# Low transport platform on mecanum wheels

**Who and why**
- An integrator fits it to one customer's assembly hall, where heavy fixtures move between closely set stations. There is no room to turn, so it must drive forwards and sideways and spin on the spot.
- It is a premium product: low height and exact movement count for more than price.

**Load and driving**
- Payload 200 kg, on a flat base 350 mm square, held by four M6 screws on a 320 mm square.
- 0.8 m/s forwards and sideways with full load.
- Two hours of driving with full load on a level floor, from a 24 V battery.

**Size and handling**
- At most 650 x 600 x 110 mm overall, with 10 mm free under the body.
- At most 25 kg. Two people lift it, and each lifting point holds 300 N.
- A 100 kg person may step on the closed deck.
- The customer's sign, 228 x 56 mm, goes on both long sides and must be readable by someone standing.

**Site and safety**
- Dry hall with a level, smooth floor.
- An operator with a radio hand control stays beside it.
- Emergency stop at each end, to ISO 13850.
- It holds its place without power, and can be pushed by hand when the drives are off.

**Service**
- With the load off and the deck closed, staff can see the battery and power electronics, and reach the drive fuses.

**Making**
- 30 a year.
- The maker is a small machine shop that builds special vehicles. Tooling must pay for itself at that number, and one fitter assembles each platform.

---

## What 200 kg does to a wheel

I estimate the platform at 21 kg, so 221 kg rolls.

- Evenly shared, each wheel carries 221 x 9.81 / 4 = 542 N. If the floor leaves it standing on one diagonal, two wheels carry 1,084 N each.
- Driving sideways asks more of the motors than driving forwards. Starting at 0.5 m/s² takes 111 N, and rolling at an assumed 3 % takes 65 N. Friction in the roller bearings takes 2,168 x 0.1 x 3/10.5 x 1.414 = 88 N. The sum is 264 N, or 3.3 N·m at each 100 mm wheel.

## Choices that the height and the wheel force

| Choice | Taken | Alternative, and why it loses |
|---|---|---|
| Wheel | 100 mm | 125 mm has more room inside, but breaks the 110 mm height |
| Drive | Motor and gears inside the wheel | Behind the wall, 50 mm more of each drive moves inboard. The gap between opposite hoods falls from 164 to 64 mm, and the 112 mm controller no longer fits between them |
| Reduction | Two planetary stages, 17.8:1 | One stage of these gears gives 4.33:1, and 0.31 x 4.33 = 1.3 N·m, short of 3.3 |
| Roller bearing | Bronze core on a 6 mm axle | A 10 mm needle shell in a 12 mm core leaves 0.6 mm of tread at the 13.2 mm roller ends |
| Wheel mounting | Rigid | Springs need four guided joints, each taking 1 kN with its overhang, for a floor that is smooth |

The wheels stand outside the side walls. The height adds up to 12 mm clearance, 4 floor, 70 battery, 7 gap and 5 lid: 98 mm.

## Eight rollers round a 56 mm hub

The rollers lie at 45 degrees on a 79 mm circle. Each is 21 mm thick at its middle, so it comes within 29 mm of the wheel's axis. That fixes everything inside: 36 mm stator, 40 mm spindle, 52 mm bearings, 55.9 mm hub, then 1 mm of air.

The tread is 95 Shore A polyurethane, 5 mm thick at the middle and about 3 mm where one roller hands over to the next. I estimate 11 and 15 % squeeze there at full load.

The core runs on two lands, each 12.6 mm long, with grease between them. With 542 N at the roller's middle they see 271 / (6 x 12.6) = 3.6 MPa. With the contact at the hand-over, 24 mm from the middle, the nearer land sees 542 x (0.5 + 24 / 40.6) / (6 x 12.6) = 7.8 MPa. On one diagonal both figures double.

## Torque and bearings

Both stages share one 60-tooth ring of module 0.5 in the hub. The second stage's pins stand in the fixed spindle, so the ring is the output.

| | Needed | Given |
|---|---|---|
| Wheel torque | 3.3 N·m | 0.31 x 17.8 x 0.92 = 5.1 rated, 10.1 peak |
| Wheel speed | 153 rpm for 0.8 m/s | 3,400 / 17.8 = 191 rpm, 1.0 m/s |
| Holding torque | Hold without power | 0.3 x 17.8 = 5.3 N·m |

At peak torque each second-stage planet passes about 199 N to the sun. On an 8 mm face that is 199 / (8 x 0.5 x 0.31) = 160 MPa at the tooth root, against about 300 that case-hardened steel bears in alternating bending.

Two 6808 bearings carry the wheel, so its load stays off the gears. The contact wanders about 15.5 mm outside the wheel's middle plane. On one diagonal the outer bearing then sees 1,084 x 40 / 19.5 = 2.2 kN. At peak torque the slanted rollers also push the wheel sideways with 200 N at the floor, which adds 200 x 50 / 19.5 = 0.5 kN. The bearing's static rating is about 3.5 kN. The sleeve and spacer between the bearings are ground to one length, and a thin spring-steel plate clamps the inner rings.

## Leading the load past the battery

Staff must see the electronics with the deck closed, so the lid is clear polycarbonate, 5 mm thick. It can't span the bay alone. It lies on the walls, on ten posts, and on four ears of the two cross members. The ears stand 160 mm from the middle, under the 350 mm load base, and lead the load into the wheel brackets. The M6 threads are in the ears too.

Ten-millimetre side walls, rebated end walls and the floor plate close the frame. A 66 x 164 mm window over the power board is meant to let a hand in to the fuses. Between the wheels, a folded skirt leans 32 degrees, so the sign faces someone standing.

## Materials and processes for 30 a year

Only the roller tread gets a mould: it is needed 960 times a year.

| Pieces | Material | Process, and what it asks |
|---|---|---|
| Walls, brackets, hoods, handles | 6061-T6 | Milled; the bracket's pilot and face in one set-up |
| Cross members, skirt cheeks | 6061-T6 | Laser-cut plate, drilled and tapped |
| Floor, skirts, soles, signs | 5052-H32 | Laser; skirts folded, then drilled near the bends |
| Lid | Polycarbonate | Routed, since a laser would char it |
| Wheel plates | 6061-T6 | Turned; roller seats milled on an angle plate |
| Caps, retainers, end shields, posts | 6061-T6 | Turned |
| Hub, spindle, motor shaft, carrier | 42CrMo4 | Turned; ring and spline broached; bearing seats ground |
| Suns, planets | 16MnCr5 | Hobbed, case-hardened |
| Planet pins | 100Cr6 | Turned, hardened, ground |
| Bearing sleeve, spacer | C45 | Turned from tube, ground as a pair |
| Thrust and wear plates | Spring steel | Laser-cut from hardened strip |
| Roller core, tread, axle | Phosphor bronze, TPU, hardened shafting | Turned; moulded on the core; faced and tapped |
| Battery clamps | Acrylic | Laser-cut, drilled |
| Circuit boards | FR4 | Etched and populated |

The main bought parts are the frameless motors, brakes, bearings, needle cages, seals, amplifiers, controller, radio receiver, converters, switchgear and the 24 V, 15 Ah pack.

## Power, stops and leads

The pack feeds a 30 A breaker, then an 80 A contactor and a 10 A fuse for each amplifier. A shunt regulator burns braking energy that a full pack refuses. One contact of each stop button cuts the contactor and the brakes' supply, and the other cuts the amplifiers' torque. The brakes close without power. A spring-return switch lifts them for pushing.

The platform moves only while a key on the hand control is held, since nothing else keeps it off people's feet. When the key is let go or the radio link is lost, the controller brakes at 1 m/s², which from 1.0 m/s takes 1.0 s and 0.5 m. After 1.2 s a relay in the receiver cuts the amplifiers' torque, and they close the brakes. Should the controller fail to brake, the platform runs 1.2 m before that.

A flat pack can't lift the brakes, so each platform needs a portable 24 V pack, which isn't in the model yet. It plugs into the charging socket, with the main switch off so that it doesn't charge the flat pack. Controls and brakes draw at most 2.4 + 0.85 = 3.25 A, and the socket's fuse carries 5 A.

The spindle stands still, so no lead twists. Motor and encoder leads share a 20 mm grommet in the cross member, wide enough for the motor lead's 14 x 9 mm plug, and hang in a loop that gives slack for unplugging.

## Building and opening it

1. Build each drive on the bench: spindle, motor and end shield first, then the hub with its bearings, the gears one by one, the rollers, the outer plate, and last the brake and encoder.
2. Set the encoder's zero to the rotor.
3. Screw brackets and drives to the side walls, with like-handed wheels on the diagonals.
4. Join the walls and cross members, then the floor plate from below.
5. Fit the hoods, electrics and harness from above, with the battery after them; then handles, skirts and lid.

For service the lid comes off. Four screws free a hood, which lifts straight up; with the leads unplugged, six more release a drive outwards.

## Verdict on each target

| Target | Verdict |
|---|---|
| 200 kg, 350 mm base, M6 on 320 mm | Main bearings hold: 2.2 + 0.5 = 2.7 kN against 3.5. Bending of the roller axles has to be worked out; deck and tread life to be tested |
| 0.8 m/s forwards and sideways | Met: 1.0 m/s. At 45 degrees only 0.7. Spins on the spot at 1.0 / (0.2 + 0.229) = 2.3 rad/s |
| Exact movement | To be measured: play in the second gear stage alone gives 4 x 0.04 x 50 / 15 = 0.5 mm at the tread. The buyer has to name a limit |
| Two hours, 24 V | Forwards to be tested: 360 Wh / 160 W estimated = 2.25 h. Missed sideways: roller friction takes 88 N x 0.8 m/s = 70 W at the floor, or 95 W from the pack at an assumed 74 % drive efficiency, and 360 / 255 = 1.4 h |
| 650 x 600 x 110 mm | Met: 580 x 511 x 100 over handles and wheels |
| 10 mm under the body | Met empty: 12 mm. Not shown with full load: the treads leave about 11, but the lid posts also bend the 4 mm floor plate, whose sag must be calculated before release |
| 25 kg | Estimated 21 kg; to be weighed |
| 300 N on a lifting point | Met: 300 x 27 / 8.4 / 2 = 480 N on each M5 screw, which yields at 210 x 14.2 = 3,000 N even in the softest stainless |
| Person on the deck | Missed at the open fuse window, which can catch a toe or heel. Elsewhere to be tested: about 3 of the 7 mm over the battery |
| Signs | Met: 228 x 56 mm on each long side, tilted up by 32 degrees |
| Stops, ISO 13850 | One at each end, but 48 mm above the floor, where ISO 13850 recommends at least 600. Their place must be settled in the risk assessment; stopping and conformity to be tested |
| Holding without power | Met on a level floor: brakes close, 5.3 N·m a wheel |
| Pushing by hand | Possible while the release knob is held; not with a flat pack alone or a stop button pressed. Release from the portable pack, and pushing force, to be tested |
| Electronics in sight, fuses in reach | In sight: met with the load off. In reach: not shown, as the board's fuses aren't in the model yet; they must be placed under the window |
| 30 a year, tooling | One mould and the broaches; not costed, so whether they pay is open until they are. Assembly by one fitter is to be tried |

What I accept in exchange:
- Without suspension, an uneven floor puts the load on one diagonal. The treads then squeeze an estimated 15 to 22 %, which shortens their life. The buyer has yet to say how flat the floor is.
- The wheel plates clear the floor by 1.5 mm, and by about 1 mm under load. Grit and steps are out.
- The wheels rise 2 mm above the lid, so a load base must stay between them or stand on a spacer.
- The lid has no seal, which limits the platform to dry rooms even once the window is covered.
- It has no obstacle sensing and relies on its operator. This stays open: the risk assessment must decide on a bumper and wheel guards before release.

## Feet at risk, and a pack too small for sideways work

Four changes are not yet in the model that follows, and all hold up its release.

- The fuse window needs a clear cover, flush with the lid, that bears a 100 kg person and opens by hand. Its support has to be worked out.
- The pack must hold at least 2 h x 255 W = 510 Wh, and more if the draw measured sideways is higher. Its weight and its room in the bay have to be worked out.
- The power board's fuses have to be placed under the window.
- The portable 24 V pack that lifts the brakes has to be chosen. It must give at least 3.25 A.

design.py (build123d, millimetres) builds the pieces and their assembly, and ends with product, the parts list, where each made piece names the folder of its shop programs. Its other words: bodies: what moves as one, the first standing still; joins: how the copies of a body hold; joints: a tree, each at 0 in the pose drawn; couples: gears, screws, belts and cables; rolls: how it runs on the floor; cables: drawn only; order: each copy with the way it comes from, and how far; show: about six seconds of the product at work; along: threaded on before the wire is fixed; carries: the load of its use; yearly: how many are made in a year; spec: the ratings, loads, sizes and flows of such a product; drives: what moves each axis; tools: tool points with their payload; tolerances: datums, sizes and fits that matter, by piece. Part 1 of 3:

FILE: design.py
"""Mecanum wheel AGV: a 200 kg carrier on four 100 mm wheels, each with its motor and planetary reducer in the hub."""

import math
from typing import NamedTuple

from build123d import *


# ---------------------------------------------------------------- body
LENGTH, WIDTH, HEIGHT, BELLY = 520, 392, 98, 12
WALL, LID_T, FLOOR_T, REBATE = 10, 5, 4, 2
CUT_GAP = 0.5  # room beside a laser-cut or folded edge
WALL_TOP, DECK = HEIGHT - LID_T, BELLY + FLOOR_T
INNER_X, INNER_Y = LENGTH / 2 - WALL, WIDTH / 2 - WALL
WALL_OPENING, WALL_WEB = 57.5, 4  # behind each wheel
CORNER_SCREW_Z = (24, 48, 72)
LID_EDGE = 5.5
LID_SCREW_X = (-245, -155, -127.5, -42.5, 42.5, 127.5, 155, 245)
LID_SCREW_Y = (-140, 0, 140)
WINDOW_X, WINDOW, WINDOW_R = 81, (66, 164), 10
LOAD_PITCH, LOAD_THREAD = 320, 6  # four threads in the cross members, under holes in the lid, by which the load is bolted down
LID_POST_D, LID_POST_PAIRS = 12, ((-173, 28), (-70, 67), (5, 28), (40, 84), (147, 28))  # x, and y to each side: round the battery and round the window
SKIRT_L, SKIRT_T, SKIRT_BEND, SKIRT_LEAN = 280, 1.5, 2, 32
SKIRT_TOP_OUT, SKIRT_KNEE, SKIRT_FOOT = 2, 34, 16  # the foot turns inward
SOLE_T, CHEEK_T = 4, 8
SKIRT_OUT = SKIRT_TOP_OUT + (WALL_TOP - SKIRT_KNEE) * math.tan(math.radians(SKIRT_LEAN))
CHEEK_X, CHEEK_SCREW_Z, SOLE_SCREW_OUT = (SKIRT_L - CHEEK_T) / 2, (38, 54), (10, 30)
SIGN, SIGN_T, SIGN_R, SIGN_DOWN, SIGN_PITCH = (228, 56), 1.5, 3, 36, (218, 47)
HANDLE_Z, HANDLE_T, HANDLE_OUT, HANDLE_GRIP, HANDLE_BAR = 53, 18, 30, 70, 6
HANDLE_PITCH, HANDLE_FOOT, HANDLE_SEAT, HANDLE_EDGE = 102, 24, 6, 0.6
PANEL_Y, PANEL_Z, PANEL_D, PANEL_T, PANEL_POCKET_D = 90, 48, 16, 4, 30  # stop buttons, mode switch and charging socket in the end walls
PANEL_KEY = (3, 8.3)  # width of the notch that keeps each from turning, and its middle from the hole's
BREAKER, BREAKER_Z, BREAKER_PITCH = (51, 38, 47), 61, (42, 19)  # the main switch, behind the rear wall: width, height, depth
ROCKER_OPENING, ROCKER_Z = (32, 16, 3.5), BREAKER_Z + BREAKER_PITCH[1] / 2  # above the handle: width, height, corner
ROCKER, BEZEL_T, BEZEL_PLAY = (26, 12, 6), 3, 0.4

# ---------------------------------------------------------------- wheel; z runs outward from its middle plane
WHEEL_D, WHEELBASE, WHEEL_OUT = 100, 400, 33
AXLE_Z, TRACK = WHEEL_D / 2, WIDTH + 2 * WHEEL_OUT
ROLLERS, ROLLER_ANGLE, ROLLER_D, ROLLER_END_D, ROLLER_L = 8, 45, 21, 13.2, 52
ROLLER_CIRCLE = WHEEL_D - ROLLER_D
TREAD_EDGE = 0.5
CORE_D, CORE_END_D, CORE_CROWN = 11, 8, (6, 18)  # it tapers between these distances from its middle
CORE_LIP_D, CORE_LIP_T, CORE_CHAMBER = 10, 0.6, (6.8, 28)  # the grease chamber's diameter and length
CORE_END = ROLLER_L / 2 + CORE_LIP_T
WASHER_D, WASHER_T, WASHER_SUNK, ROLLER_FLOAT = 10, 0.5, 0.3, 0.15
ROLLER_SEAT = CORE_END + ROLLER_FLOAT + WASHER_T
POCKET_D, POCKET_TAPER, POCKET_L, POCKET_FLOOR = 15, 12, 17, ROLLER_SEAT - WASHER_SUNK
NOTCH_D, AXLE_END = 9.5, 31
AXLE_D = 6  # h6, as the shafting is sold
AXLE_HOLE, CORE_BORE = AXLE_D + 0.02, AXLE_D + 0.03
PLATE_D, PLATE_IN, PLATE_OUT = 97, 15.5, 26
RECESS_D, RECESS_Z, FACE_CIRCLE, FACE_SEAT = 64, 24.5, 40, 20.3
CAP_D, CAP_Z, CAP_TOP, CAP_SEAT, CAP_GROOVE = 27.7, 21.5, 26.5, 22.5, (25.3, 22.3, 24.3)
CAP_RIM = (2.5, 0.4)  # width and depth of the bevel round its face
CAP_PRY = (25.7, 25, 25.7)  # a groove for the blade that lifts the cap out
GREASE_CIRCLE, GREASE_D = 9, 2

# ---------------------------------------------------------------- drive in the hub
SLIP, PRESS = 0.04, 0.03  # play of a pilot, journal or bonded seat; interference of a press fit
PIN_PRESS, RING_PLAY = 0.015, 0.012  # p6 on the pins in the spindle's nose; G6 round the motor bearings' outer rings, which stand still and slide in
MODULE, PRESSURE_ANGLE, BACKLASH = 0.5, 20, 0.04
RING_TEETH, SUN_TEETH, PLANETS = 60, 18, 3
PLANET_TEETH = (RING_TEETH - SUN_TEETH) // 2
RATIO = (1 + RING_TEETH / SUN_TEETH) ** 2 - 1
PIN_CIRCLE, PIN_D, PLANET_BORE = MODULE * (SUN_TEETH + PLANET_TEETH), 4, 6
FIRST_SEAT_D, PIN_COLLAR_D, CAGE_PLAY = 3, 5, 0.2
RING_BORE, RING_ROOT = 29.2, MODULE * (RING_TEETH + 2.5)
FIRST_W, SECOND_W, CARRIER_T, CARRIER_D, GEAR_GAP = 4, 8, 4, 27, 0.25
SECOND_SUN_L, SECOND_SUN_BORE, SPLINE_D, SPLINE_PLAY = SECOND_W + GEAR_GAP + CARRIER_T, 4.1, 9.3, 0.02
WEAR_T, WEAR_HOLE = 0.5, 11.5
HUB_D, HUB_END, FLANGE_D, FLANGE_T, FLANGE_CIRCLE, HUB_RELIEF_D = 56, 17, 73, 3, 64, 48
FIRST_Z = HUB_END - GEAR_GAP - FIRST_W
CARRIER_Z = FIRST_Z - GEAR_GAP - CARRIER_T
SECOND_Z = CARRIER_Z - GEAR_GAP - SECOND_W
THRUST_D, THRUST_T = 43, 1.5
NOSE_Z, NOSE_T = SECOND_Z - GEAR_GAP - THRUST_T, 8
NOSE_FACE = NOSE_Z - 0.3  # short of the bearings, each of which may be 0.12 narrow: the thrust plate dishes into this gap, and clamps them as a spring
MAIN_BEARING, MOTOR_BEARING, SEAL = (40, 52, 7), (6, 13, 5), (42, 52, 4)  # 6808-2RS C3, 686-2RS, G42x52x4
OUTER_BEARING_Z, INNER_BEARING_Z = NOSE_Z - MAIN_BEARING[2], -28
HUB_BACK = -PLATE_OUT - FLANGE_T
RETAINER_T, RETAINER_BORE, RETAINER_BOSS_D, SEAL_Z = 3, 48.5, 55, -34.5
SLEEVE_D = 43
STACK_TOLERANCE = 0.02  # plus or minus, on the lengths of sleeve, spacer and the spindle's seat, which set the main bearings
SPINDLE_FLANGE_D, SPINDLE_FLANGE_Z, SPINDLE_BACK, MOUNT_CIRCLE, MOUNT_SCREWS = 56, -35.5, -46, 48, 6
STATOR_D, STATOR_BORE, STACK_L, STACK_Z, WINDING_D, WINDING_L = 36, 20, 24, -39, 33.5, 4
ROTOR_D, SHAFT_D, COLLAR_D, PINION_SEAT_D, FLAT_DEPTH, SHAFT_HOLE = 19.4, 8, 10, 4, 0.5, 9
SHIELD_T, SHIELD_PILOT_D, SHIELD_PILOT_L, SHIELD_BACK = 3, 40, 2, -53
FRONT_BEARING_Z, REAR_BEARING_Z, WAVE_T = NOSE_Z - NOSE_T, -49, 0.5
LEAD_Y, LEAD_HOLE = 15.6, 5
BRAKE_D, BRAKE_L, BRAKE_CIRCLE, BRAKE_DISC, BRAKE_PILOT = 26, 18, 21, (17, 8), (17.4, 1.5)
SPACER_L, BOARD_T, ENCODER_D, ENCODER_FLAT, ENCODER_PLUG_Y, ENCODER_HOLE = 10, 1.6, 34, 13, -2, 2.7
SHAFT_BACK, MAGNET = -75, (9, 7)
ENCODER_Z = SHIELD_BACK - BRAKE_L - SPACER_L
MOTOR_RATED, MOTOR_PEAK, MOTOR_RPM, GEAR_EFFICIENCY = 0.31, 0.62, 3400, 0.92

# ---------------------------------------------------------------- what carries the drive, in the wheel's coordinates
BRACKET_W, BRACKET_T, BRACKET_TOP, BRACKET_HOLE, BRACKET_PITCH = 68, 26, 32, 38, 52
BRACKET_FACE = -WHEEL_OUT - WALL_WEB
BRACKET_BACK, BRACKET_BOTTOM = BRACKET_FACE - BRACKET_T, DECK - AXLE_Z
BRACKET_SCREW_Z, BRACKET_FOOT_X, BRACKET_TIE_Y = BRACKET_BACK + 7, 12, (-26, 24)
COVER_IN, COVER_OUT, COVER_H, COVER_L, COVER_BEVEL = -BRACKET_W / 2, 26, 62, 84, 20
COVER_WALL, COVER_ROOF, COVER_CORNER, COVER_STEP = 8, 5, 10.5, (9, -121)
COVER_SLOT, COVER_SLOT_H = (-135, -100), 55
COVER_SCREWS = [(y, z) for y in (-15, 15) for z in (-92, -141)]
COUPLER, COUPLER_Z, BRAKE_LEAD = (14, 9, 25), -88, (4, 10)  # plug and socket in each motor lead
BEAM_T, BEAM_H, EAR_Y, EAR_SHOULDER, EAR_TOP_Y = 12, 16, 82, 81, 104
BEAM_X = WHEELBASE / 2 - BRACKET_W / 2 - BEAM_T / 2
BEAM_SCREW_Y = (-112, -40, 40, 112)
GROMMET_Y, GROMMET_Z, GROMMET_D, GROMMET_BORE, GROMMET_LIP = 111, 57, 25, 20, (29, 1.5)  # the leads pass with their plugs on

# ---------------------------------------------------------------- equipment on the floor
AMPLIFIER, AMPLIFIER_X, AMPLIFIER_Y = (86, 40, 65), 59, 112
HOOD, HOOD_Z, PLUG, TONGUE = (20, 38, 30), 64, (10, 20, 12), (5, 16, 8)
SUPPLY_Z, BUS_Z = 68, 46  # sockets in the amplifier's inner end
BATTERY, BATTERY_X, BATTERY_LEDGE = (140, 120, 70), -80, (13, 4)
BATTERY_PLUG, BATTERY_PLUG_Y, BATTERY_PLUG_Z = (20, 16, 9), -49, 56  # in the end that faces the main switch
CLAMP_WASHER = (4.3, 9, 0.8)
CLAMP, CLAMP_X, CLAMP_PITCH, CLAMP_BEVEL = (56, 12, 42 - CLAMP_WASHER[2]), -108, 30, 8
CLAMP_Y = BATTERY[1] / 2 + BATTERY_LEDGE[0] - CLAMP[1] / 2
CONVERTER, CONVERTER_AT = (32, 40, 58), (73, 68)
CONTACTOR, CONTACTOR_AT = (30, 40, 50), (105, 68)
CONTROLLER, CONTROLLER_AT = (70, 112, 56), (209, 6)
BRAKE_SUPPLY, BRAKE_SUPPLY_AT = (28, 40, 45), (137, 68)
SHUNT, SHUNT_AT = (110, 30, 30), (80, -165)
FOOT, FOOT_OUT, FOOT_PITCH = (11, 11, 4), 4.5, 16  # the lugs by which each unit is screwed down from above
RECEIVER, RECEIVER_AT, RECEIVER_PITCH, POST_L = (96, 14, 14), (150, -62), 76, 55
BOARD, BOARD_AT, BOARD_PITCH, BOARD_HOLE, STANDOFF_L = (120, 90), (80, -9), (111, 81), 3.2, 10
BOARD_PLUGS = {  # middles of the power board's sockets
    "J1": (28, 11), "J2": (-44, -26), "J3": (-44, -12), "J4": (-44, 2), "J5": (-44, 16), "J6": (21, -38), "J7": (6, -38),
    "J8": (38, -38), "J9": (42, -11), "J10": (55, -23.25), "J11": (44, 32), "J12": (55, -2), "J13": (-44, -40), "J14": (8, -12), "J15": (45.5, -30.75)}

# ---------------------------------------------------------------- ISO metric screws: coarse pitch, ISO 273 clearance, heads
PITCH = {2.5: 0.45, 3: 0.5, 4: 0.7, 5: 0.8, 6: 1}
TAP_DRILL = {2.5: 2.05, 3: 2.5, 4: 3.3, 5: 4.2, 6: 5}
CLEARANCE = {2.5: 2.9, 3: 3.4, 4: 4.5, 5: 5.5, 6: 6.6}
CAP_HEAD, SUNK_HEAD = {2.5: 4.5, 3: 5.5, 4: 7, 5: 8.5}, {3: 6.72, 4: 8.96, 5: 11.2}
COUNTERBORE, KEY = {4: 7.5, 5: 9.5}, {2.5: 2, 3: 2.5, 4: 3, 5: 4}
CLINCH_HOLE = 4.2

UP, DOWN = (0, 0, 1), (0, 0, -1)
ON_BASE = (Align.CENTER, Align.CENTER, Align.MIN)
HANGING = (Align.CENTER, Align.CENTER, Align.MAX)


# ================================================================ features
class Drilling(NamedTuple):
    """A hole from 'at' along 'along': drilled to d, then tapped, countersunk or counterbored."""
    at: tuple
    along: tuple
    d: float
    depth: float
    through: bool = True
    tap: float = 0
    tap_depth: float = 0
    sink: float = 0
    bore: float = 0
    bore_depth: float = 0


def tapped(at, along, size, length, through=False):
    return Drilling(at, along, TAP_DRILL[size], length if through else length + 3 * PITCH[size], through, size, length)


def clear(at, along, size, depth):
    return Drilling(at, along, CLEARANCE[size], depth)


def sunk(at, along, size, depth):
    return Drilling(at, along, CLEARANCE[size], depth, sink=SUNK_HEAD[size])


def counterbored(at, along, size, depth, bore_depth):
    return Drilling(at, along, CLEARANCE[size], depth, bore=COUNTERBORE[size], bore_depth=bore_depth)


def alike(holes):
    """The holes, sorted into patterns of the same sizes."""
    patterns = {}
    for hole in holes:
        patterns.setdefault(hole[2:], []).append(hole)
    return list(patterns.values())


def drill(holes):
    """Cuts the holes into the part that is being built."""
    for pattern in alike(holes):
        hole = pattern[0]
        with Locations(*[Plane(each.at, z_dir=each.along) for each in pattern]):
            Cylinder(hole.d / 2, hole.depth, align=ON_BASE, mode=Mode.SUBTRACT)
            if hole.tap:
                Cylinder(hole.tap / 2, hole.tap_depth, align=ON_BASE, mode=Mode.SUBTRACT)
            if hole.sink:
                Cone(hole.sink / 2, hole.d / 2, (hole.sink - hole.d) / 2, align=ON_BASE, mode=Mode.SUBTRACT)
            if hole.bore:
                Cylinder(hole.bore / 2, hole.bore_depth, align=ON_BASE, mode=Mode.SUBTRACT)


def polar(radius, degrees):
    return radius * math.cos(math.radians(degrees)), radius * math.sin(math.radians(degrees))


def circle_of(diameter, count, z, first=0):
    return [(*polar(diameter / 2, first + 360 * k / count), z) for k in range(count)]


def grid_of(pitch, centre=(0, 0)):
    return [(centre[0] + i * pitch[0] / 2, centre[1] + j * pitch[1] / 2) for i in (-1, 1) for j in (-1, 1)]


def chamfered(corners):
    """The outline through corners (r, z) or (r, z, chamfer)."""
    points = []
    for k, (r, z, *size) in enumerate(corners):
        if not size:
            points.append((r, z))
            continue
        for near in (corners[k - 1], corners[(k + 1) % len(corners)]):
            share = size[0] / math.hypot(near[0] - r, near[1] - z)
            points.append((r + (near[0] - r) * share, z + (near[1] - z) * share))
    return points


def half_section(corners, plane=Plane.XZ):
    with BuildSketch(plane) as section:
        Polygon(*chamfered(corners), align=None)
    return section.sketch


def rounded_outline(corners):
    """The face inside corners (x, y, radius)."""
    with BuildSketch() as outline:
        Polygon(*[corner[:2] for corner in corners], align=None)
        for x, y, radius in corners:
            if radius:
                fillet(outline.vertices().sort_by_distance((x, y, 0))[0], radius)
    return outline.sketch


def ring_section(bore, outside, width, edge=0.2):
    return [(bore / 2, 0, edge), (outside / 2, 0, edge), (outside / 2, width, edge), (bore / 2, width, edge)]


def half_tooth(teeth, radius, thinner):
    """Half the angle, in degrees, that an involute tooth takes up at a radius."""
    involute = lambda angle: math.tan(angle) - angle
    pressure = math.radians(PRESSURE_ANGLE)
    base = MODULE * teeth / 2 * math.cos(pressure)
    return math.degrees(math.pi / (2 * teeth) - thinner / (MODULE * teeth) + involute(pressure) - involute(math.acos(min(base / radius, 1))))


def gear_outline(teeth, root, tip, thinner):
    """An involute wheel between two diameters, with a tooth on +X."""
    start = max(root, MODULE * teeth * math.cos(math.radians(PRESSURE_ANGLE))) / 2
    flank = (start, (2 * start + tip / 2) / 3, tip / 2)
    point = lambda radius, side: polar(radius, side * half_tooth(teeth, radius, thinner))
    with BuildLine() as tooth:
        for side in (-1, 1):
            ThreePointArc(*[point(radius, side) for radius in flank])
            if start > root / 2:
                Line(point(root / 2, side), point(start, side))
        RadiusArc(point(tip / 2, -1), point(tip / 2, 1), -tip / 2)
        RadiusArc(point(root / 2, 1), polar(root / 2, 360 / teeth - half_tooth(teeth, root / 2, thinner)), -root / 2)
    return Face(Wire([edge.rotate(Axis.Z, 360 * k / teeth) for k in range(teeth) for edge in tooth.edges()]))


def spur(teeth):
    return teeth, MODULE * (teeth - 2.5), MODULE * (teeth + 2), BACKLASH


def flatted(diameter):
    """A round with a flat on +X."""
    with BuildSketch() as outline:
        Circle(diameter / 2)
        with Locations((diameter - FLAT_DEPTH, 0)):
            Rectangle(diameter, diameter, mode=Mode.SUBTRACT)
    return outline.sketch


# ================================================================ wheel
def roller_place(k, hand):
    """Roller k in its wheel, z along its axle; hand is 1 for a right-handed wheel and -1 for a left-handed one."""
    return Rot(0, 0, 360 * k / ROLLERS) * Pos(ROLLER_CIRCLE / 2, 0, 0) * Rot(-ROLLER_ANGLE * hand, 0, 0)


def cut_roller_seats(hand, end):
    """For one end of each axle: the roller's tapered pocket, the washer's recess, the reamed hole and the screw's notch."""
    mouth = POCKET_D / 2 + POCKET_L * math.tan(math.radians(POCKET_TAPER))
    ends = [roller_place(k, hand) * Rot(0 if end > 0 else 180, 0, 0) for k in range(ROLLERS)]
    with Locations(*[place * Pos(0, 0, POCKET_FLOOR) for place in ends]):
        Cone(mouth, POCKET_D / 2, POCKET_L, align=HANGING, mode=Mode.SUBTRACT)
        Cylinder(WASHER_RECESS_D / 2, WASHER_SUNK, align=ON_BASE, mode=Mode.SUBTRACT)
        Cylinder(AXLE_HOLE / 2, POCKET_L, align=ON_BASE, mode=Mode.SUBTRACT)
    with Locations(*[place * Pos(0, 0, AXLE_END) for place in ends]):
        Cylinder(NOTCH_D / 2, POCKET_L, align=ON_BASE, mode=Mode.SUBTRACT)


WASHER_RECESS_D, PILOT_FLOOR = WASHER_D + 0.1, HUB_END + WEAR_T
OUTER_PLATE = [(0, PILOT_FLOOR), (HUB_D / 2, PILOT_FLOOR), (HUB_D / 2, PLATE_IN, 0.3), (PLATE_D / 2, PLATE_IN, 0.5), (PLATE_D / 2, PLATE_OUT, 1),
               (RECESS_D / 2, PLATE_OUT, 0.5), (RECESS_D / 2, RECESS_Z), (CAP_D / 2, RECESS_Z, 0.4), (CAP_D / 2, CAP_Z), (0, CAP_Z)]
FACE_HOLES = [counterbored(at, DOWN, 4, RECESS_Z - PILOT_FLOOR, RECESS_Z - FACE_SEAT) for at in circle_of(FACE_CIRCLE, ROLLERS, RECESS_Z)]
CAP_HOLES = [tapped((0, 0, CAP_Z), DOWN, 4, CAP_Z - PILOT_FLOOR, through=True),
             *[Drilling(at, DOWN, GREASE_D, CAP_Z - PILOT_FLOOR) for at in circle_of(GREASE_CIRCLE, 2, CAP_Z)]]
INNER_PLATE = [(HUB_D / 2, -PLATE_OUT, 0.6), (PLATE_D / 2, -PLATE_OUT, 1), (PLATE_D / 2, -PLATE_IN, 0.5), (HUB_D / 2, -PLATE_IN, 0.3)]
INNER_PLATE_HOLES = [tapped(at, UP, 3, PLATE_OUT - PLATE_IN, through=True) for at in circle_of(FLANGE_CIRCLE, ROLLERS, -PLATE_OUT)]


def make_outer_plate(hand):
    with BuildPart() as plate:
        revolve(half_section(OUTER_PLATE), Axis.Z)
        drill(FACE_HOLES + CAP_HOLES)
        cut_roller_seats(hand, 1)
    return plate.part


def make_inner_plate(hand):
    with BuildPart() as plate:
        revolve(half_section(INNER_PLATE), Axis.Z)
        drill(INNER_PLATE_HOLES)
        cut_roller_seats(hand, -1)
    return plate.part


def make_outer_plate_right():
    return make_outer_plate(1)


def make_outer_plate_left():
    return make_outer_plate(-1)


def make_inner_plate_right():
    return make_inner_plate(1)


def make_inner_plate_left():
    return make_inner_plate(-1)


CAP_R = (CAP_D - 0.1) / 2
GREASE_CAP = [(CLEARANCE[4] / 2, CAP_Z), (CAP_R, CAP_Z, 0.3), (CAP_R, CAP_GROOVE[1]), (CAP_GROOVE[0] / 2, CAP_GROOVE[1]), (CAP_GROOVE[0] / 2, CAP_GROOVE[2]),
              (CAP_R, CAP_GROOVE[2]), (CAP_R, CAP_PRY[1]), (CAP_PRY[0] / 2, CAP_PRY[1]), (CAP_PRY[0] / 2, CAP_PRY[2]), (CAP_R, CAP_PRY[2]),
              (CAP_R, CAP_TOP - CAP_RIM[1]), (CAP_R - CAP_RIM[0], CAP_TOP), (COUNTERBORE[4] / 2, CAP_TOP), (COUNTERBORE[4] / 2, CAP_SEAT), (CLEARANCE[4] / 2, CAP_SEAT)]


def make_grease_cap():
    with BuildPart() as cap:
        revolve(half_section(GREASE_CAP), Axis.Z)
    return cap.part


def barrel_section():
    """Half the roller's barrel. It runs 1 past the point where the next roller takes over, and its ends fall 0.1 short of the wheel's circle, to ease the load on."""
    end = ROLLER_END_D / 2
    with BuildSketch(Plane.XZ) as section:
        with BuildLine():
            ThreePointArc((end, -ROLLER_L / 2), (ROLLER_D / 2, 0), (end, ROLLER_L / 2))
            Polyline((end, ROLLER_L / 2), (0, ROLLER_L / 2), (0, -ROLLER_L / 2), (end, -ROLLER_L / 2))
        make_face()
        fillet(section.vertices().group_by(Axis.X)[-1], TREAD_EDGE)
    return section.sketch


def both_ends(half):
    """The corners of one end, and their mirror images at the other."""
    return [(r, -z, *edge) for r, z, *edge in reversed(half)] + half


CORE_OUTSIDE = [(CORE_D / 2, CORE_CROWN[0]), (CORE_END_D / 2, CORE_CROWN[1]), (CORE_END_D / 2, ROLLER_L / 2)]
CORE_LIP = [(CORE_LIP_D / 2, ROLLER_L / 2), (CORE_LIP_D / 2, CORE_END, 0.2)]
CORE_INSIDE = [(CORE_BORE / 2, CORE_END, 0.2), (CORE_BORE / 2, CORE_CHAMBER[1] / 2), (CORE_CHAMBER[0] / 2, CORE_CHAMBER[1] / 2)]


def make_roller_core():
    """The roller's own plain bearing: two lands right beside the axle's seats, 3.6 MPa on each at full load, with a chamber of grease between them.
    Its lips hold the tread's ends and take the drive's thrust to the hardened washers."""
    with BuildPart() as core:
        revolve(half_section(both_ends(CORE_OUTSIDE + CORE_LIP + CORE_INSIDE)), Axis.Z)
    return core.part


def make_roller_tread():
    """5 thick at the middle and 3 where the rollers hand over; the full load squeezes it 11 and 15 % there."""
    with BuildPart() as tread:
        revolve(barrel_section(), Axis.Z)
        revolve(half_section(both_ends([*CORE_OUTSIDE, (0, ROLLER_L / 2)])), Axis.Z, mode=Mode.SUBTRACT)
    return tread.part


AXLE_EDGE = 0.3
AXLE_HOLES = [tapped((0, 0, end * AXLE_END), (0, 0, -end), 3, 6) for end in (-1, 1)]


def make_roller_axle():
    """As long as the plates' notches lie apart: its screws are torqued against its ends, and their flanges locate it."""
    with BuildPart() as axle:
        Cylinder(AXLE_D / 2, 2 * AXLE_END)
        chamfer(axle.edges().filter_by(GeomType.CIRCLE), AXLE_EDGE)
        drill(AXLE_HOLES)
    return axle.part


# ================================================================ drive
RING_GEAR = (RING_TEETH, RING_BORE, RING_ROOT, -BACKLASH)
RING_Z = SECOND_Z + GEAR_GAP
BARREL_D = HUB_D - 0.1  # the inner plate slides along it
HUB_SEAT_D = MAIN_BEARING[1] - PRESS  # N7: the outer rings turn under the load, and are pressed in on the bench; clearance C3 takes up this press and the motor's warmth
LOOSE_R = THRUST_D / 2 + 0.5  # keeps thrust plate and sleeve near the axis until the spindle enters
HUB = [(HUB_SEAT_D / 2, HUB_BACK, 0.4), (FLANGE_D / 2, HUB_BACK, 0.3), (FLANGE_D / 2, -PLATE_OUT, 0.3), (BARREL_D / 2, -PLATE_OUT),
       (BARREL_D / 2, HUB_END, 0.4), (RING_BORE / 2, HUB_END, 0.5), (RING_BORE / 2, RING_Z), (LOOSE_R, RING_Z), (LOOSE_R, NOSE_Z + 0.5),
       (HUB_RELIEF_D / 2, NOSE_Z + 0.5), (HUB_RELIEF_D / 2, NOSE_Z), (HUB_SEAT_D / 2, NOSE_Z)]
HUB_FACE_HOLES = [tapped(at, DOWN, 4, 10) for at in circle_of(FACE_CIRCLE, ROLLERS, HUB_END)]
HUB_FLANGE_HOLES = [clear(at, UP, 3, FLANGE_T) for at in circle_of(FLANGE_CIRCLE, ROLLERS, HUB_BACK)]


def make_ring_gear_hub():
    with BuildPart() as hub:
        revolve(half_section(HUB), Axis.Z)
        drill(HUB_FACE_HOLES + HUB_FLANGE_HOLES)
        extrude(gear_outline(*RING_GEAR), HUB_END, dir=UP, mode=Mode.SUBTRACT)
    return hub.part


RETAINER_BACK = HUB_BACK - RETAINER_T
RETAINER = [(SEAL[1] / 2, SEAL_Z, 0.3), (RETAINER_BOSS_D / 2, SEAL_Z, 0.3), (RETAINER_BOSS_D / 2, RETAINER_BACK), (FLANGE_D / 2, RETAINER_BACK, 0.3), (FLANGE_D / 2, HUB_BACK, 0.3),
            ((HUB_SEAT_D - SLIP) / 2, HUB_BACK), ((HUB_SEAT_D - SLIP) / 2, INNER_BEARING_Z, 0.2), (RETAINER_BORE / 2, INNER_BEARING_Z),
            (RETAINER_BORE / 2, SEAL_Z + SEAL[2]), (SEAL[1] / 2, SEAL_Z + SEAL[2])]
RETAINER_HOLES = [sunk(at, UP, 3, RETAINER_T) for at in circle_of(FLANGE_CIRCLE, ROLLERS, RETAINER_BACK)]


def make_bearing_retainer():
    with BuildPart() as retainer:
        revolve(half_section(RETAINER), Axis.Z)
        drill(RETAINER_HOLES)
    return retainer.part


STACK_END, STATOR_SEAT_R = STACK_Z + STACK_L, (STATOR_D + SLIP) / 2
MOTOR_SEAT_R = (MOTOR_BEARING[1] + RING_PLAY) / 2
SPINDLE_SEAT_R = (MAIN_BEARING[0] - 0.02) / 2  # g6: the inner rings stand still under the load
SPINDLE = [(SHIELD_PILOT_D / 2, SPINDLE_BACK, 0.3), ((SPINDLE_FLANGE_D - SLIP) / 2, SPINDLE_BACK, 0.4), ((SPINDLE_FLANGE_D - SLIP) / 2, SPINDLE_FLANGE_Z, 0.3),
           (SEAL[0] / 2, SPINDLE_FLANGE_Z), (SEAL[0] / 2, INNER_BEARING_Z, 0.3), (SPINDLE_SEAT_R, INNER_BEARING_Z), (SPINDLE_SEAT_R, NOSE_FACE, 0.8),
           (SHAFT_HOLE / 2, NOSE_FACE), (SHAFT_HOLE / 2, FRONT_BEARING_Z + MOTOR_BEARING[2]), (MOTOR_SEAT_R, FRONT_BEARING_Z + MOTOR_BEARING[2]),
           (MOTOR_SEAT_R, FRONT_BEARING_Z, 0.3), (WINDING_D / 2 + 0.5, FRONT_BEARING_Z), (WINDING_D / 2 + 0.5, STACK_END), (STATOR_SEAT_R, STACK_END),
           (STATOR_SEAT_R, SPINDLE_BACK + SHIELD_PILOT_L, 0.4), (SHIELD_PILOT_D / 2, SPINDLE_BACK + SHIELD_PILOT_L)]
NOSE_PIN_HOLES = [Drilling(at, DOWN, PIN_D, NOSE_FACE - FRONT_BEARING_Z) for at in circle_of(PIN_CIRCLE, PLANETS, NOSE_FACE)]
NOSE_HOLES = [tapped(at, DOWN, 3, NOSE_FACE - FRONT_BEARING_Z, through=True) for at in circle_of(PIN_CIRCLE, PLANETS, NOSE_FACE, 60)]
MOUNT_POINTS, SHIELD_POINTS = circle_of(MOUNT_CIRCLE, MOUNT_SCREWS, 0, 30), circle_of(MOUNT_CIRCLE, 2, 0)
SPINDLE_FLANGE_HOLES = [tapped((x, y, SPINDLE_BACK), UP, size, SPINDLE_FLANGE_Z - SPINDLE_BACK, through=True)
                        for size, points in ((4, MOUNT_POINTS), (3, SHIELD_POINTS)) for x, y, _ in points]


def make_spindle():
    """The planets' pins stand 1.25 from the motor bearing's seat; their light press closes it by 0.008, which its play takes up."""
    with BuildPart() as spindle:
        revolve(half_section(SPINDLE), Axis.Z)
        drill(NOSE_PIN_HOLES + NOSE_HOLES + SPINDLE_FLANGE_HOLES)
    return spindle.part


SLEEVE_Z = INNER_BEARING_Z + MAIN_BEARING[2]
SLEEVE_L = OUTER_BEARING_Z - SLEEVE_Z
SLEEVE = ring_section(MAIN_BEARING[0] + 0.2, SLEEVE_D, SLEEVE_L)
SPACER_R, SPACER_RELIEF = (MAIN_BEARING[1] - 0.1) / 2, RETAINER_BORE / 2 - LOOSE_R
BEARING_SPACER = [(LOOSE_R, 0, SPACER_RELIEF), (SPACER_R, 0, 0.2), (SPACER_R, SLEEVE_L, 0.2), (LOOSE_R, SLEEVE_L, SPACER_RELIEF)]


def make_bearing_sleeve():
    with BuildPart() as sleeve:
        revolve(half_section(SLEEVE), Axis.Z)
    return sleeve.part


def make_bearing_spacer():
    """Between the outer rings, so that no press force passes through the balls."""
    with BuildPart() as spacer:
        revolve(half_section(BEARING_SPACER), Axis.Z)
    return spacer.part


WEAR_D = HUB_D - CUT_GAP
WEAR_HOLES = [Drilling((0, 0, WEAR_T), DOWN, WEAR_HOLE, WEAR_T), *[clear(at, DOWN, 4, WEAR_T) for at in circle_of(FACE_CIRCLE, ROLLERS, WEAR_T)]]


def make_wear_plate():
    """Clamped between hub and outer plate; the first stage runs against it. Its hole clears the pinion and lets the grease in."""
    with BuildPart() as plate:
        Cylinder(WEAR_D / 2, WEAR_T, align=ON_BASE)
        drill(WEAR_HOLES)
    return plate.part


THRUST_HOLES = [Drilling((0, 0, THRUST_T), DOWN, 5, THRUST_T), *[Drilling(at, DOWN, PIN_COLLAR_D + CUT_GAP, THRUST_T) for at in circle_of(PIN_CIRCLE, PLANETS, THRUST_T)],
                *[clear(at, DOWN, 3, THRUST_T) for at in circle_of(PIN_CIRCLE, PLANETS, THRUST_T, 60)]]


def make_thrust_plate():
    """Clamps the main bearings' inner rings; the second stage runs against it.
    Its three screws are tightened in turn to 0.5 N m and no more, with threadlocker, so that it stays elastic."""
    with BuildPart() as plate:
        Cylinder(THRUST_D / 2, THRUST_T, align=ON_BASE)
        drill(THRUST_HOLES)
    return plate.part


def make_gear(teeth, width, bore):
    with BuildPart() as gear:
        extrude(gear_outline(*spur(teeth)), width, dir=UP)
        Cylinder(bore / 2, width, align=ON_BASE, mode=Mode.SUBTRACT)
    return gear.part


def make_first_planet():
    return make_gear(PLANET_TEETH, FIRST_W, PLANET_BORE)


def make_second_planet():
    return make_gear(PLANET_TEETH, SECOND_W, PLANET_BORE)


def pin_section(seat_d, press, seat, journal, collar=0):
    """A planet's pin: pressed in below z = 0, with retaining compound, until its shoulder or collar stops it; above, the needles' raceway."""
    radius = (PIN_D - 0.005) / 2  # h5
    stop = [(PIN_COLLAR_D / 2, 0), (PIN_COLLAR_D / 2, collar), (radius, collar)] if collar else [(radius, 0)]
    return [(0, -seat), ((seat_d + press) / 2, -seat, 0.4), ((seat_d + press) / 2, 0), *stop, (radius, journal, 0.3), (0, journal)]


FIRST_PIN = pin_section(FIRST_SEAT_D, PRESS, CARRIER_T - GEAR_GAP, FIRST_W)
SECOND_PIN = pin_section(PIN_D, PIN_PRESS, NOSE_T - 1, SECOND_Z + SECOND_W - GEAR_GAP - NOSE_FACE, SECOND_Z - GEAR_GAP - NOSE_FACE)


def make_pin(section):
    with BuildPart() as pin:
        revolve(half_section(section), Axis.Z)
    return pin.part


def make_first_pin():
    return make_pin(FIRST_PIN)


def make_second_pin():
    return make_pin(SECOND_PIN)


def make_second_sun():
    """Its teeth run on, turned down, as the spline for the carrier, which stops on their shoulder; the motor shaft passes through it."""
    with BuildPart() as sun:
        extrude(gear_outline(*spur(SUN_TEETH)), SECOND_SUN_L, dir=UP)
        Cylinder(SECOND_SUN_BORE / 2, SECOND_SUN_L, align=ON_BASE, mode=Mode.SUBTRACT)
        with BuildSketch(Plane.XY.offset(SECOND_SUN_L)):
            Circle(SPLINE_D)
            Circle(SPLINE_D / 2, mode=Mode.SUBTRACT)
        extrude(amount=-CARRIER_T, mode=Mode.SUBTRACT)
    return sun.part


def make_first_sun():
    with BuildPart() as sun:
        extrude(gear_outline(*spur(SUN_TEETH)), FIRST_W, dir=UP)
        extrude(flatted(PINION_SEAT_D), FIRST_W, dir=UP, mode=Mode.SUBTRACT)
    return sun.part


CARRIER_SPLINE = (SUN_TEETH, spur(SUN_TEETH)[1] + 0.25, SPLINE_D + 0.1, BACKLASH - 2 * SPLINE_PLAY)
CARRIER_PIN_HOLES = [Drilling(at, DOWN, FIRST_SEAT_D, CARRIER_T) for at in circle_of(PIN_CIRCLE, PLANETS, CARRIER_T)]


def make_planet_carrier():
    with BuildPart() as carrier:
        Cylinder(CARRIER_D / 2, CARRIER_T, align=ON_BASE)
        chamfer(carrier.edges().filter_by(GeomType.CIRCLE), 0.3)
        drill(CARRIER_PIN_HOLES)
        extrude(gear_outline(*CARRIER_SPLINE), CARRIER_T, dir=UP, mode=Mode.SUBTRACT)
    return carrier.part


SHAFT_END, PINION_R, TAIL_R = FIRST_Z + FIRST_W, (PINION_SEAT_D - 0.02) / 2, (MOTOR_BEARING[0] - SLIP) / 2
JOURNAL_R = (MOTOR_BEARING[0] + 0.005) / 2  # k5
SHAFT = [(0, SHAFT_BACK), (TAIL_R, SHAFT_BACK, 0.3), (TAIL_R, REAR_BEARING_Z - 1), (JOURNAL_R, REAR_BEARING_Z - 0.5), (JOURNAL_R, REAR_BEARING_Z + MOTOR_BEARING[2]),
         ((SHAFT_D - SLIP) / 2, REAR_BEARING_Z + MOTOR_BEARING[2], 0.3), ((SHAFT_D - SLIP) / 2, STACK_END), (COLLAR_D / 2, STACK_END), (COLLAR_D / 2, STACK_END + 3),
         (SHAFT_D / 2, STACK_END + 3), (SHAFT_D / 2, FRONT_BEARING_Z), (JOURNAL_R, FRONT_BEARING_Z), (JOURNAL_R, NOSE_Z - 1, 0.3), (PINION_R, NOSE_Z - 1),
         (PINION_R, SHAFT_END, 0.3), (0, SHAFT_END)]
SHAFT_FLATS = [(PINION_R - FLAT_DEPTH, FIRST_Z, SHAFT_END), (TAIL_R - FLAT_DEPTH, SHAFT_BACK, SHIELD_BACK)]  # x, z from, z to


def make_motor_shaft():
    with BuildPart() as shaft:
        revolve(half_section(SHAFT), Axis.Z)
        for x, start, end in SHAFT_FLATS:
            with Locations((x, 0, start)):
                Box(SHAFT_D, SHAFT_D, end - start, align=(Align.MIN, Align.CENTER, Align.MIN), mode=Mode.SUBTRACT)
    return shaft.part


SHIELD_Z, SHIELD_FRONT = SPINDLE_BACK - SHIELD_T, SPINDLE_BACK + SHIELD_PILOT_L - 0.2
SPIGOT_R, SPIGOT_Z = (BRAKE_PILOT[0] - SLIP) / 2, SHIELD_BACK - BRAKE_PILOT[1]  # centres the brake, and the encoder on it
SHIELD = [(SHAFT_HOLE / 2, SPIGOT_Z), (SPIGOT_R, SPIGOT_Z, 0.3), (SPIGOT_R, SHIELD_BACK),
          (BRAKE_D / 2, SHIELD_BACK, 0.3), (BRAKE_D / 2, SHIELD_Z), (SPINDLE_FLANGE_D / 2 - 0.2, SHIELD_Z, 0.4),
          (SPINDLE_FLANGE_D / 2 - 0.2, SPINDLE_BACK), ((SHIELD_PILOT_D - SLIP) / 2, SPINDLE_BACK), ((SHIELD_PILOT_D - SLIP) / 2, SHIELD_FRONT, 0.3),
          (MOTOR_SEAT_R, SHIELD_FRONT, 0.3), (MOTOR_SEAT_R, REAR_BEARING_Z - WAVE_T), (SHAFT_HOLE / 2, REAR_BEARING_Z - WAVE_T)]
BRAKE_POINTS, ENCODER_POINTS = circle_of(BRAKE_CIRCLE, 3, 0, 90), circle_of(BRAKE_CIRCLE, 3, 0, 30)
SHIELD_HOLES = [*[clear((x, y, SHIELD_Z), UP, 4, SHIELD_T) for x, y, _ in MOUNT_POINTS], *[sunk((x, y, SHIELD_Z), UP, 3, SHIELD_T) for x, y, _ in SHIELD_POINTS],
                *[tapped((x, y, SHIELD_BACK), UP, 2.5, SHIELD_FRONT - SHIELD_BACK, through=True) for x, y, _ in BRAKE_POINTS],
                Drilling((0, LEAD_Y, SHIELD_Z), UP, LEAD_HOLE, SHIELD_FRONT - SHIELD_Z)]


def make_end_shield():
    with BuildPart() as shield:
        revolve(half_section(SHIELD), Axis.Z)
        drill(SHIELD_HOLES)
    return shield.part


def make_encoder_board():
    """The angle chip lies underneath, over the magnet; the flat lets the motor lead pass."""
    with BuildPart() as board:
        with BuildSketch():
            Circle(ENCODER_D / 2)
            with Locations((0, ENCODER_FLAT + ENCODER_D / 2)):
                Rectangle(ENCODER_D, ENCODER_D, mode=Mode.SUBTRACT)
            with Locations(*ENCODER_POINTS):
                Circle(ENCODER_HOLE / 2, mode=Mode.SUBTRACT)
        extrude(amount=BOARD_T)
    return board.part


# ================================================================ frame
MOUNT_SEAT = BRACKET_BACK + 4.5
BRACKET_FACE_HOLES = [tapped((x, y, BRACKET_FACE), DOWN, 4, 9.5) for x, y in grid_of((BRACKET_PITCH, BRACKET_PITCH))]
BRACKET_MOUNT_HOLES = [counterbored((x, y, BRACKET_BACK), UP, 4, SHIELD_Z - BRACKET_BACK, MOUNT_SEAT - BRACKET_BACK) for x, y, _ in MOUNT_POINTS]
BRACKET_EDGE_HOLES = [*[tapped((side * BRACKET_FOOT_X, BRACKET_BOTTOM, BRACKET_SCREW_Z), (0, 1, 0), 5, 9.5) for side in (-1, 1)],
                      *[tapped((side * BRACKET_W / 2, y, BRACKET_SCREW_Z), (-side, 0, 0), 5, 9.5) for side in (-1, 1) for y in BRACKET_TIE_Y]]


def make_wheel_bracket():
    with BuildPart() as bracket:
        with Locations((0, BRACKET_BOTTOM, BRACKET_BACK)):
            Box(BRACKET_W, BRACKET_TOP - BRACKET_BOTTOM, BRACKET_T, align=(Align.CENTER, Align.MIN, Align.MIN))
        revolve(half_section([(0, BRACKET_BACK), (BRACKET_HOLE / 2, BRACKET_BACK), (BRACKET_HOLE / 2, SHIELD_Z), (SPINDLE_FLANGE_D / 2, SHIELD_Z),
                              (SPINDLE_FLANGE_D / 2, BRACKET_FACE - 0.5), (SPINDLE_FLANGE_D / 2 + 0.5, BRACKET_FACE), (0, BRACKET_FACE)]), Axis.Z, mode=Mode.SUBTRACT)
        drill(BRACKET_FACE_HOLES + BRACKET_MOUNT_HOLES + BRACKET_EDGE_HOLES)
    return bracket.part


COVER_BACK = BRACKET_BACK - COVER_L
COVER_PLAN = [(COVER_IN, BRACKET_BACK, 0), (COVER_IN, COVER_BACK, 0), (COVER_OUT - COVER_BEVEL, COVER_BACK, 4), (COVER_OUT, COVER_BACK + COVER_BEVEL, 4), (COVER_OUT, BRACKET_BACK, 0)]
COVER_HOLES = [tapped((COVER_IN, y, z), (1, 0, 0), 4, COVER_WALL, through=True) if z > COVER_SLOT[1] else tapped((COVER_IN, y, z), (1, 0, 0), 4, 9.5) for y, z in COVER_SCREWS]
COVER_ROOMS = [  # x from and to, z from and to, depth from below
    ((COVER_IN + COVER_WALL, COVER_OUT - COVER_ROOF), (COVER_STEP[1], BRACKET_BACK + 13), COVER_H - COVER_ROOF),
    ((COVER_IN + COVER_WALL, COVER_STEP[0]), COVER_SLOT, COVER_H - COVER_ROOF),
    ((COVER_IN - 13, COVER_IN + 30), COVER_SLOT, COVER_SLOT_H)]


def make_drive_cover_left():
    """A hood over brake, encoder and plugs. It is open below, and so is its cable slot: it lifts straight off."""
    with BuildPart() as cover:
        extrude(Plane.XZ * rounded_outline(COVER_PLAN), COVER_H / 2, both=True)
        for x, z, depth in COVER_ROOMS:
            with BuildSketch(Plane.XZ.offset(COVER_H / 2)):
                with Locations((sum(x) / 2, sum(z) / 2)):
                    RectangleRounded(x[1] - x[0], z[1] - z[0], COVER_CORNER)
            extrude(amount=-depth, mode=Mode.SUBTRACT)
        drill(COVER_HOLES)
    return cover.part


def make_drive_cover_right():
    return mirror(make_drive_cover_left(), Plane.YZ)


# Walls and cross members: x along the piece, y the height above the ground, z through the thickness.
WHEEL_POINTS = [(side * WHEELBASE / 2, AXLE_Z) for side in (-1, 1)]
WALL_END, WALL_POCKET_W, WALL_RECESS_L = INNER_X + REBATE, BRACKET_W + 0.2, SKIRT_L + 2 * CUT_GAP
WALL_BRACKET_HOLES = [sunk((x, y, WALL), DOWN, 4, WALL_WEB) for centre in WHEEL_POINTS for x, y in grid_of((BRACKET_PITCH, BRACKET_PITCH), centre)]
WALL_CHEEK_HOLES = [clear((side * CHEEK_X, y, 0), UP, 4, WALL) for side in (-1, 1) for y in CHEEK_SCREW_Z]
WALL_LID_HOLES = [tapped((x, WALL_TOP - SKIRT_T * (abs(x) < SKIRT_L / 2), WALL - LID_EDGE), (0, -1, 0), 4, 9) for x in LID_SCREW_X]
WALL_END_HOLES = [tapped((side * WALL_END, y, WALL / 2), (-side, 0, 0), 4, 13.7) for side in (-1, 1) for y in CORNER_SCREW_Z]


def make_side_wall():
    with BuildPart() as wall:
        with BuildSketch():
            with Locations((0, BELLY)):
                Rectangle(2 * WALL_END, WALL_TOP - BELLY, align=(Align.CENTER, Align.MIN))
            with Locations((0, WALL_TOP)):
                Rectangle(WALL_RECESS_L, 2 * SKIRT_T, mode=Mode.SUBTRACT)
            with Locations(*WHEEL_POINTS):
                Circle(WALL_OPENING / 2, mode=Mode.SUBTRACT)
        extrude(amount=WALL)
        with Locations(*WHEEL_POINTS):
            Box(WALL_POCKET_W, HEIGHT, WALL - WALL_WEB, align=ON_BASE, mode=Mode.SUBTRACT)
        drill(WALL_BRACKET_HOLES + WALL_CHEEK_HOLES + WALL_LID_HOLES + WALL_END_HOLES)
    return wall.part


CORNER_SEAT = 5.5
END_CORNER_HOLES = [counterbored((side * (WIDTH - WALL) / 2, y, WALL), DOWN, 4, WALL, WALL - CORNER_SEAT) for side in (-1, 1) for y in CORNER_SCREW_Z]
END_HANDLE_HOLES = [tapped((side * HANDLE_PITCH / 2, HANDLE_Z, WALL), DOWN, 5, WALL, through=True) for side in (-1, 1)]
END_PANEL_HOLES = [Drilling((side * PANEL_Y, PANEL_Z, WALL), DOWN, PANEL_D + 0.25, WALL) for side in (-1, 1)]
END_LID_HOLES = [tapped((x, WALL_TOP, WALL - LID_EDGE), (0, -1, 0), 4, 9) for x in LID_SCREW_Y]


def make_end_wall():
    """Its rebates take the moment of the overhung wheels from the side walls; behind the buttons it is thinned to their panel thickness."""
    with BuildPart() as wall:
        with Locations((0, BELLY)):
            Box(WIDTH, WALL_TOP - BELLY, WALL, align=(Align.CENTER, Align.MIN, Align.MIN))
        with GridLocations(WIDTH - WALL, 0, 2, 1):
            Box(WALL, HEIGHT, REBATE, align=(Align.CENTER, Align.MIN, Align.MIN), mode=Mode.SUBTRACT)
        with Locations((0, PANEL_Z)), GridLocations(2 * PANEL_Y, 0, 2, 1):
            Cylinder(PANEL_POCKET_D / 2, WALL - PANEL_T, align=ON_BASE, mode=Mode.SUBTRACT)
        with BuildSketch(Plane.XY.offset(WALL)):
            with Locations((0, PANEL_Z + PANEL_KEY[1] / 2)), GridLocations(2 * PANEL_Y, 0, 2, 1):
                SlotCenterToCenter(PANEL_KEY[1], PANEL_KEY[0], rotation=90)
        extrude(amount=-PANEL_T, mode=Mode.SUBTRACT)
        drill(END_CORNER_HOLES + END_HANDLE_HOLES + END_PANEL_HOLES + END_LID_HOLES)
    return wall.part


REAR_BREAKER_HOLES = [sunk((x, y, WALL), DOWN, 3, WALL) for x, y in grid_of(BREAKER_PITCH, (0, BREAKER_Z))]


def make_rear_wall():
    """An end wall with the main switch, which no load covers. Its rocker lies sunk in the opening, safe from knocks."""
    end_wall = make_end_wall()
    with BuildPart() as wall:
        add(end_wall)
        with BuildSketch():
            with Locations((0, ROCKER_Z)):
                RectangleRounded(*ROCKER_OPENING)
        extrude(amount=WALL, mode=Mode.SUBTRACT)
        drill(REAR_BREAKER_HOLES)
    return wall.part


BEAM_END = INNER_Y - CUT_GAP

BEAM_HALF = [(BEAM_END, DECK, 0), (BEAM_END, WALL_TOP, 1), (EAR_TOP_Y, WALL_TOP, 2), (EAR_Y, EAR_SHOULDER, 2), (EAR_Y, DECK + BEAM_H, 4)]
BEAM = BEAM_HALF + [(-x, y, radius) for x, y, radius in reversed(BEAM_HALF)]
BEAM_COVER_HOLES = [sunk((side * (TRACK / 2 + z), AXLE_Z + y, 0), UP, 4, BEAM_T) for side in (-1, 1) for y, z in COVER_SCREWS]
BEAM_TIE_HOLES = [sunk((side * (TRACK / 2 + BRACKET_SCREW_Z), AXLE_Z + y, 0), UP, 5, BEAM_T) for side in (-1, 1) for y in BRACKET_TIE_Y]
BEAM_CABLE_HOLES = [Drilling((side * GROMMET_Y, GROMMET_Z, 0), UP, GROMMET_D, BEAM_T) for side in (-1, 1)]
BEAM_LOAD_HOLES = [tapped((side * LOAD_PITCH / 2, WALL_TOP, BEAM_T / 2), (0, -1, 0), LOAD_THREAD, 12) for side in (-1, 1)]
BEAM_FLOOR_HOLES = [tapped((x, DECK, BEAM_T / 2), (0, 1, 0), 5, 9.5) for x in BEAM_SCREW_Y]


def make_cross_member():
    """Ties two wheel brackets together; its ears rise to the lid, lead the payload into the brackets, and carry the drive covers."""
    with BuildPart() as beam:
        extrude(rounded_outline(BEAM), BEAM_T, dir=UP)
        drill(BEAM_COVER_HOLES + BEAM_TIE_HOLES + BEAM_CABLE_HOLES + BEAM_LOAD_HOLES + BEAM_FLOOR_HOLES)
    return beam.part


LID_POST_L = WALL_TOP - DECK
LID_POST = [(0, 0), (LID_POST_D / 2, 0, 0.3), (LID_POST_D / 2, LID_POST_L, 0.5), (0, LID_POST_L)]
LID_POST_HOLES = [tapped((0, 0, 0), UP, 5, 9.5)]


def make_lid_post():
    """Ten of these carry the lid's middle. Of the 7 mm above the battery, the full load takes 2 on 300 x 200 and about 4 at most on 150 x 150, and a man who steps there 3."""
    with BuildPart() as post:
        revolve(half_section(LID_POST), Axis.Z)
        drill(LID_POST_HOLES)
    return post.part


def end_feet(size):
    return [(side * (size[0] / 2 + FOOT_OUT), 0) for side in (-1, 1)]


def front_feet(size):
    return [(side * FOOT_PITCH / 2, -size[1] / 2 - FOOT_OUT) for side in (-1, 1)]


CONTROLLER_FEET = [(side * CONTROLLER[0] / 4, -side * (CONTROLLER[1] / 2 + FOOT_OUT)) for side in (-1, 1)]
FLOOR = (2 * (INNER_X - CUT_GAP), 2 * (INNER_Y - CUT_GAP))
FLOOR_FRAME_POINTS = [*[(x + side * BRACKET_FOOT_X, y) for x, y in grid_of((WHEELBASE, TRACK + 2 * BRACKET_SCREW_Z)) for side in (-1, 1)],
                      *[(side * BEAM_X, y) for side in (-1, 1) for y in BEAM_SCREW_Y]]
LID_POST_POINTS = [(x, side * y) for x, y in LID_POST_PAIRS for side in (-1, 1)]
FLOOR_UNIT_POINTS = [(x + dx, y + dy) for (x, y), feet in (
    *[(at, end_feet(AMPLIFIER)) for at in grid_of((2 * AMPLIFIER_X, 2 * AMPLIFIER_Y))], (CONVERTER_AT, front_feet(CONVERTER)), (BRAKE_SUPPLY_AT, front_feet(BRAKE_SUPPLY)),
    (CONTACTOR_AT, front_feet(CONTACTOR)), (CONTROLLER_AT, CONTROLLER_FEET), (SHUNT_AT, end_feet(SHUNT))) for dx, dy in feet]
CLAMP_POINTS = grid_of((CLAMP_PITCH, 2 * CLAMP_Y), (CLAMP_X, 0))
BOARD_POINTS = grid_of(BOARD_PITCH, BOARD_AT)
POST_POINTS = [(RECEIVER_AT[0] + side * RECEIVER_PITCH / 2, RECEIVER_AT[1]) for side in (-1, 1)]
FLOOR_HOLES = [*[sunk((x, y, 0), UP, 5, FLOOR_T) for x, y in FLOOR_FRAME_POINTS + LID_POST_POINTS],
               *[tapped((x, y, 0), UP, 4, FLOOR_T, through=True) for x, y in FLOOR_UNIT_POINTS + CLAMP_POINTS],
               *[tapped((x, y, 0), UP, 3, FLOOR_T, through=True) for x, y in BOARD_POINTS + POST_POINTS]]


def make_floor_plate():
    with BuildPart() as floor:
        with BuildSketch():
            RectangleRounded(*FLOOR, 2)
        extrude(amount=FLOOR_T)
        drill(FLOOR_HOLES)
    return floor.part


LID_HOLES = [*[sunk((x, side * (WIDTH / 2 - LID_EDGE), LID_T), DOWN, 4, LID_T) for side in (-1, 1) for x in LID_SCREW_X],
             *[sunk((side * (LENGTH / 2 - LID_EDGE), y, LID_T), DOWN, 4, LID_T) for side in (-1, 1) for y in LID_SCREW_Y]]
LID_LOAD_HOLES = [clear((x, y, LID_T), DOWN, LOAD_THREAD, LID_T) for x, y in grid_of((LOAD_PITCH, LOAD_PITCH))]


def make_lid():
    """The window gives a hand the drives' fuses."""
    with BuildPart() as lid:
        with BuildSketch():
            RectangleRounded(LENGTH, WIDTH, 1)
            with Locations((WINDOW_X, 0)):
                RectangleRounded(*WINDOW, WINDOW_R, mode=Mode.SUBTRACT)
        extrude(amount=LID_T)
        drill(LID_HOLES + LID_LOAD_HOLES)
    return lid.part


# The skirt: x along the side wall, y the height above the ground, z outward from the wall's face.
SKIRT_BOTTOM = BELLY + SOLE_T
SKIRT_PATH = [(-WALL, WALL_TOP), (SKIRT_TOP_OUT, WALL_TOP), (SKIRT_OUT, SKIRT_KNEE), (SKIRT_OUT, SKIRT_BOTTOM), (SKIRT_OUT - SKIRT_FOOT, SKIRT_BOTTOM)]  # its outside: z, y
SIGN_PLACE = Pos(0, WALL_TOP, SKIRT_TOP_OUT) * Rot(-SKIRT_LEAN, 0, 0) * Pos(0, -SIGN_DOWN, 0)
SIGN_POINTS = grid_of(SIGN_PITCH)
SKIRT_HOLES = [*[clear((x, WALL_TOP, -LID_EDGE), (0, -1, 0), 4, SKIRT_T) for x in LID_SCREW_X if abs(x) < SKIRT_L / 2],
               *[clear((side * CHEEK_X, SKIRT_BOTTOM, SOLE_SCREW_OUT[1]), (0, 1, 0), 4, SKIRT_T) for side in (-1, 1)],
               *[Drilling(tuple((SIGN_PLACE * Pos(x, y)).position), tuple(-Plane(SIGN_PLACE).z_dir), CLINCH_HOLE, SKIRT_T) for x, y in SIGN_POINTS]]
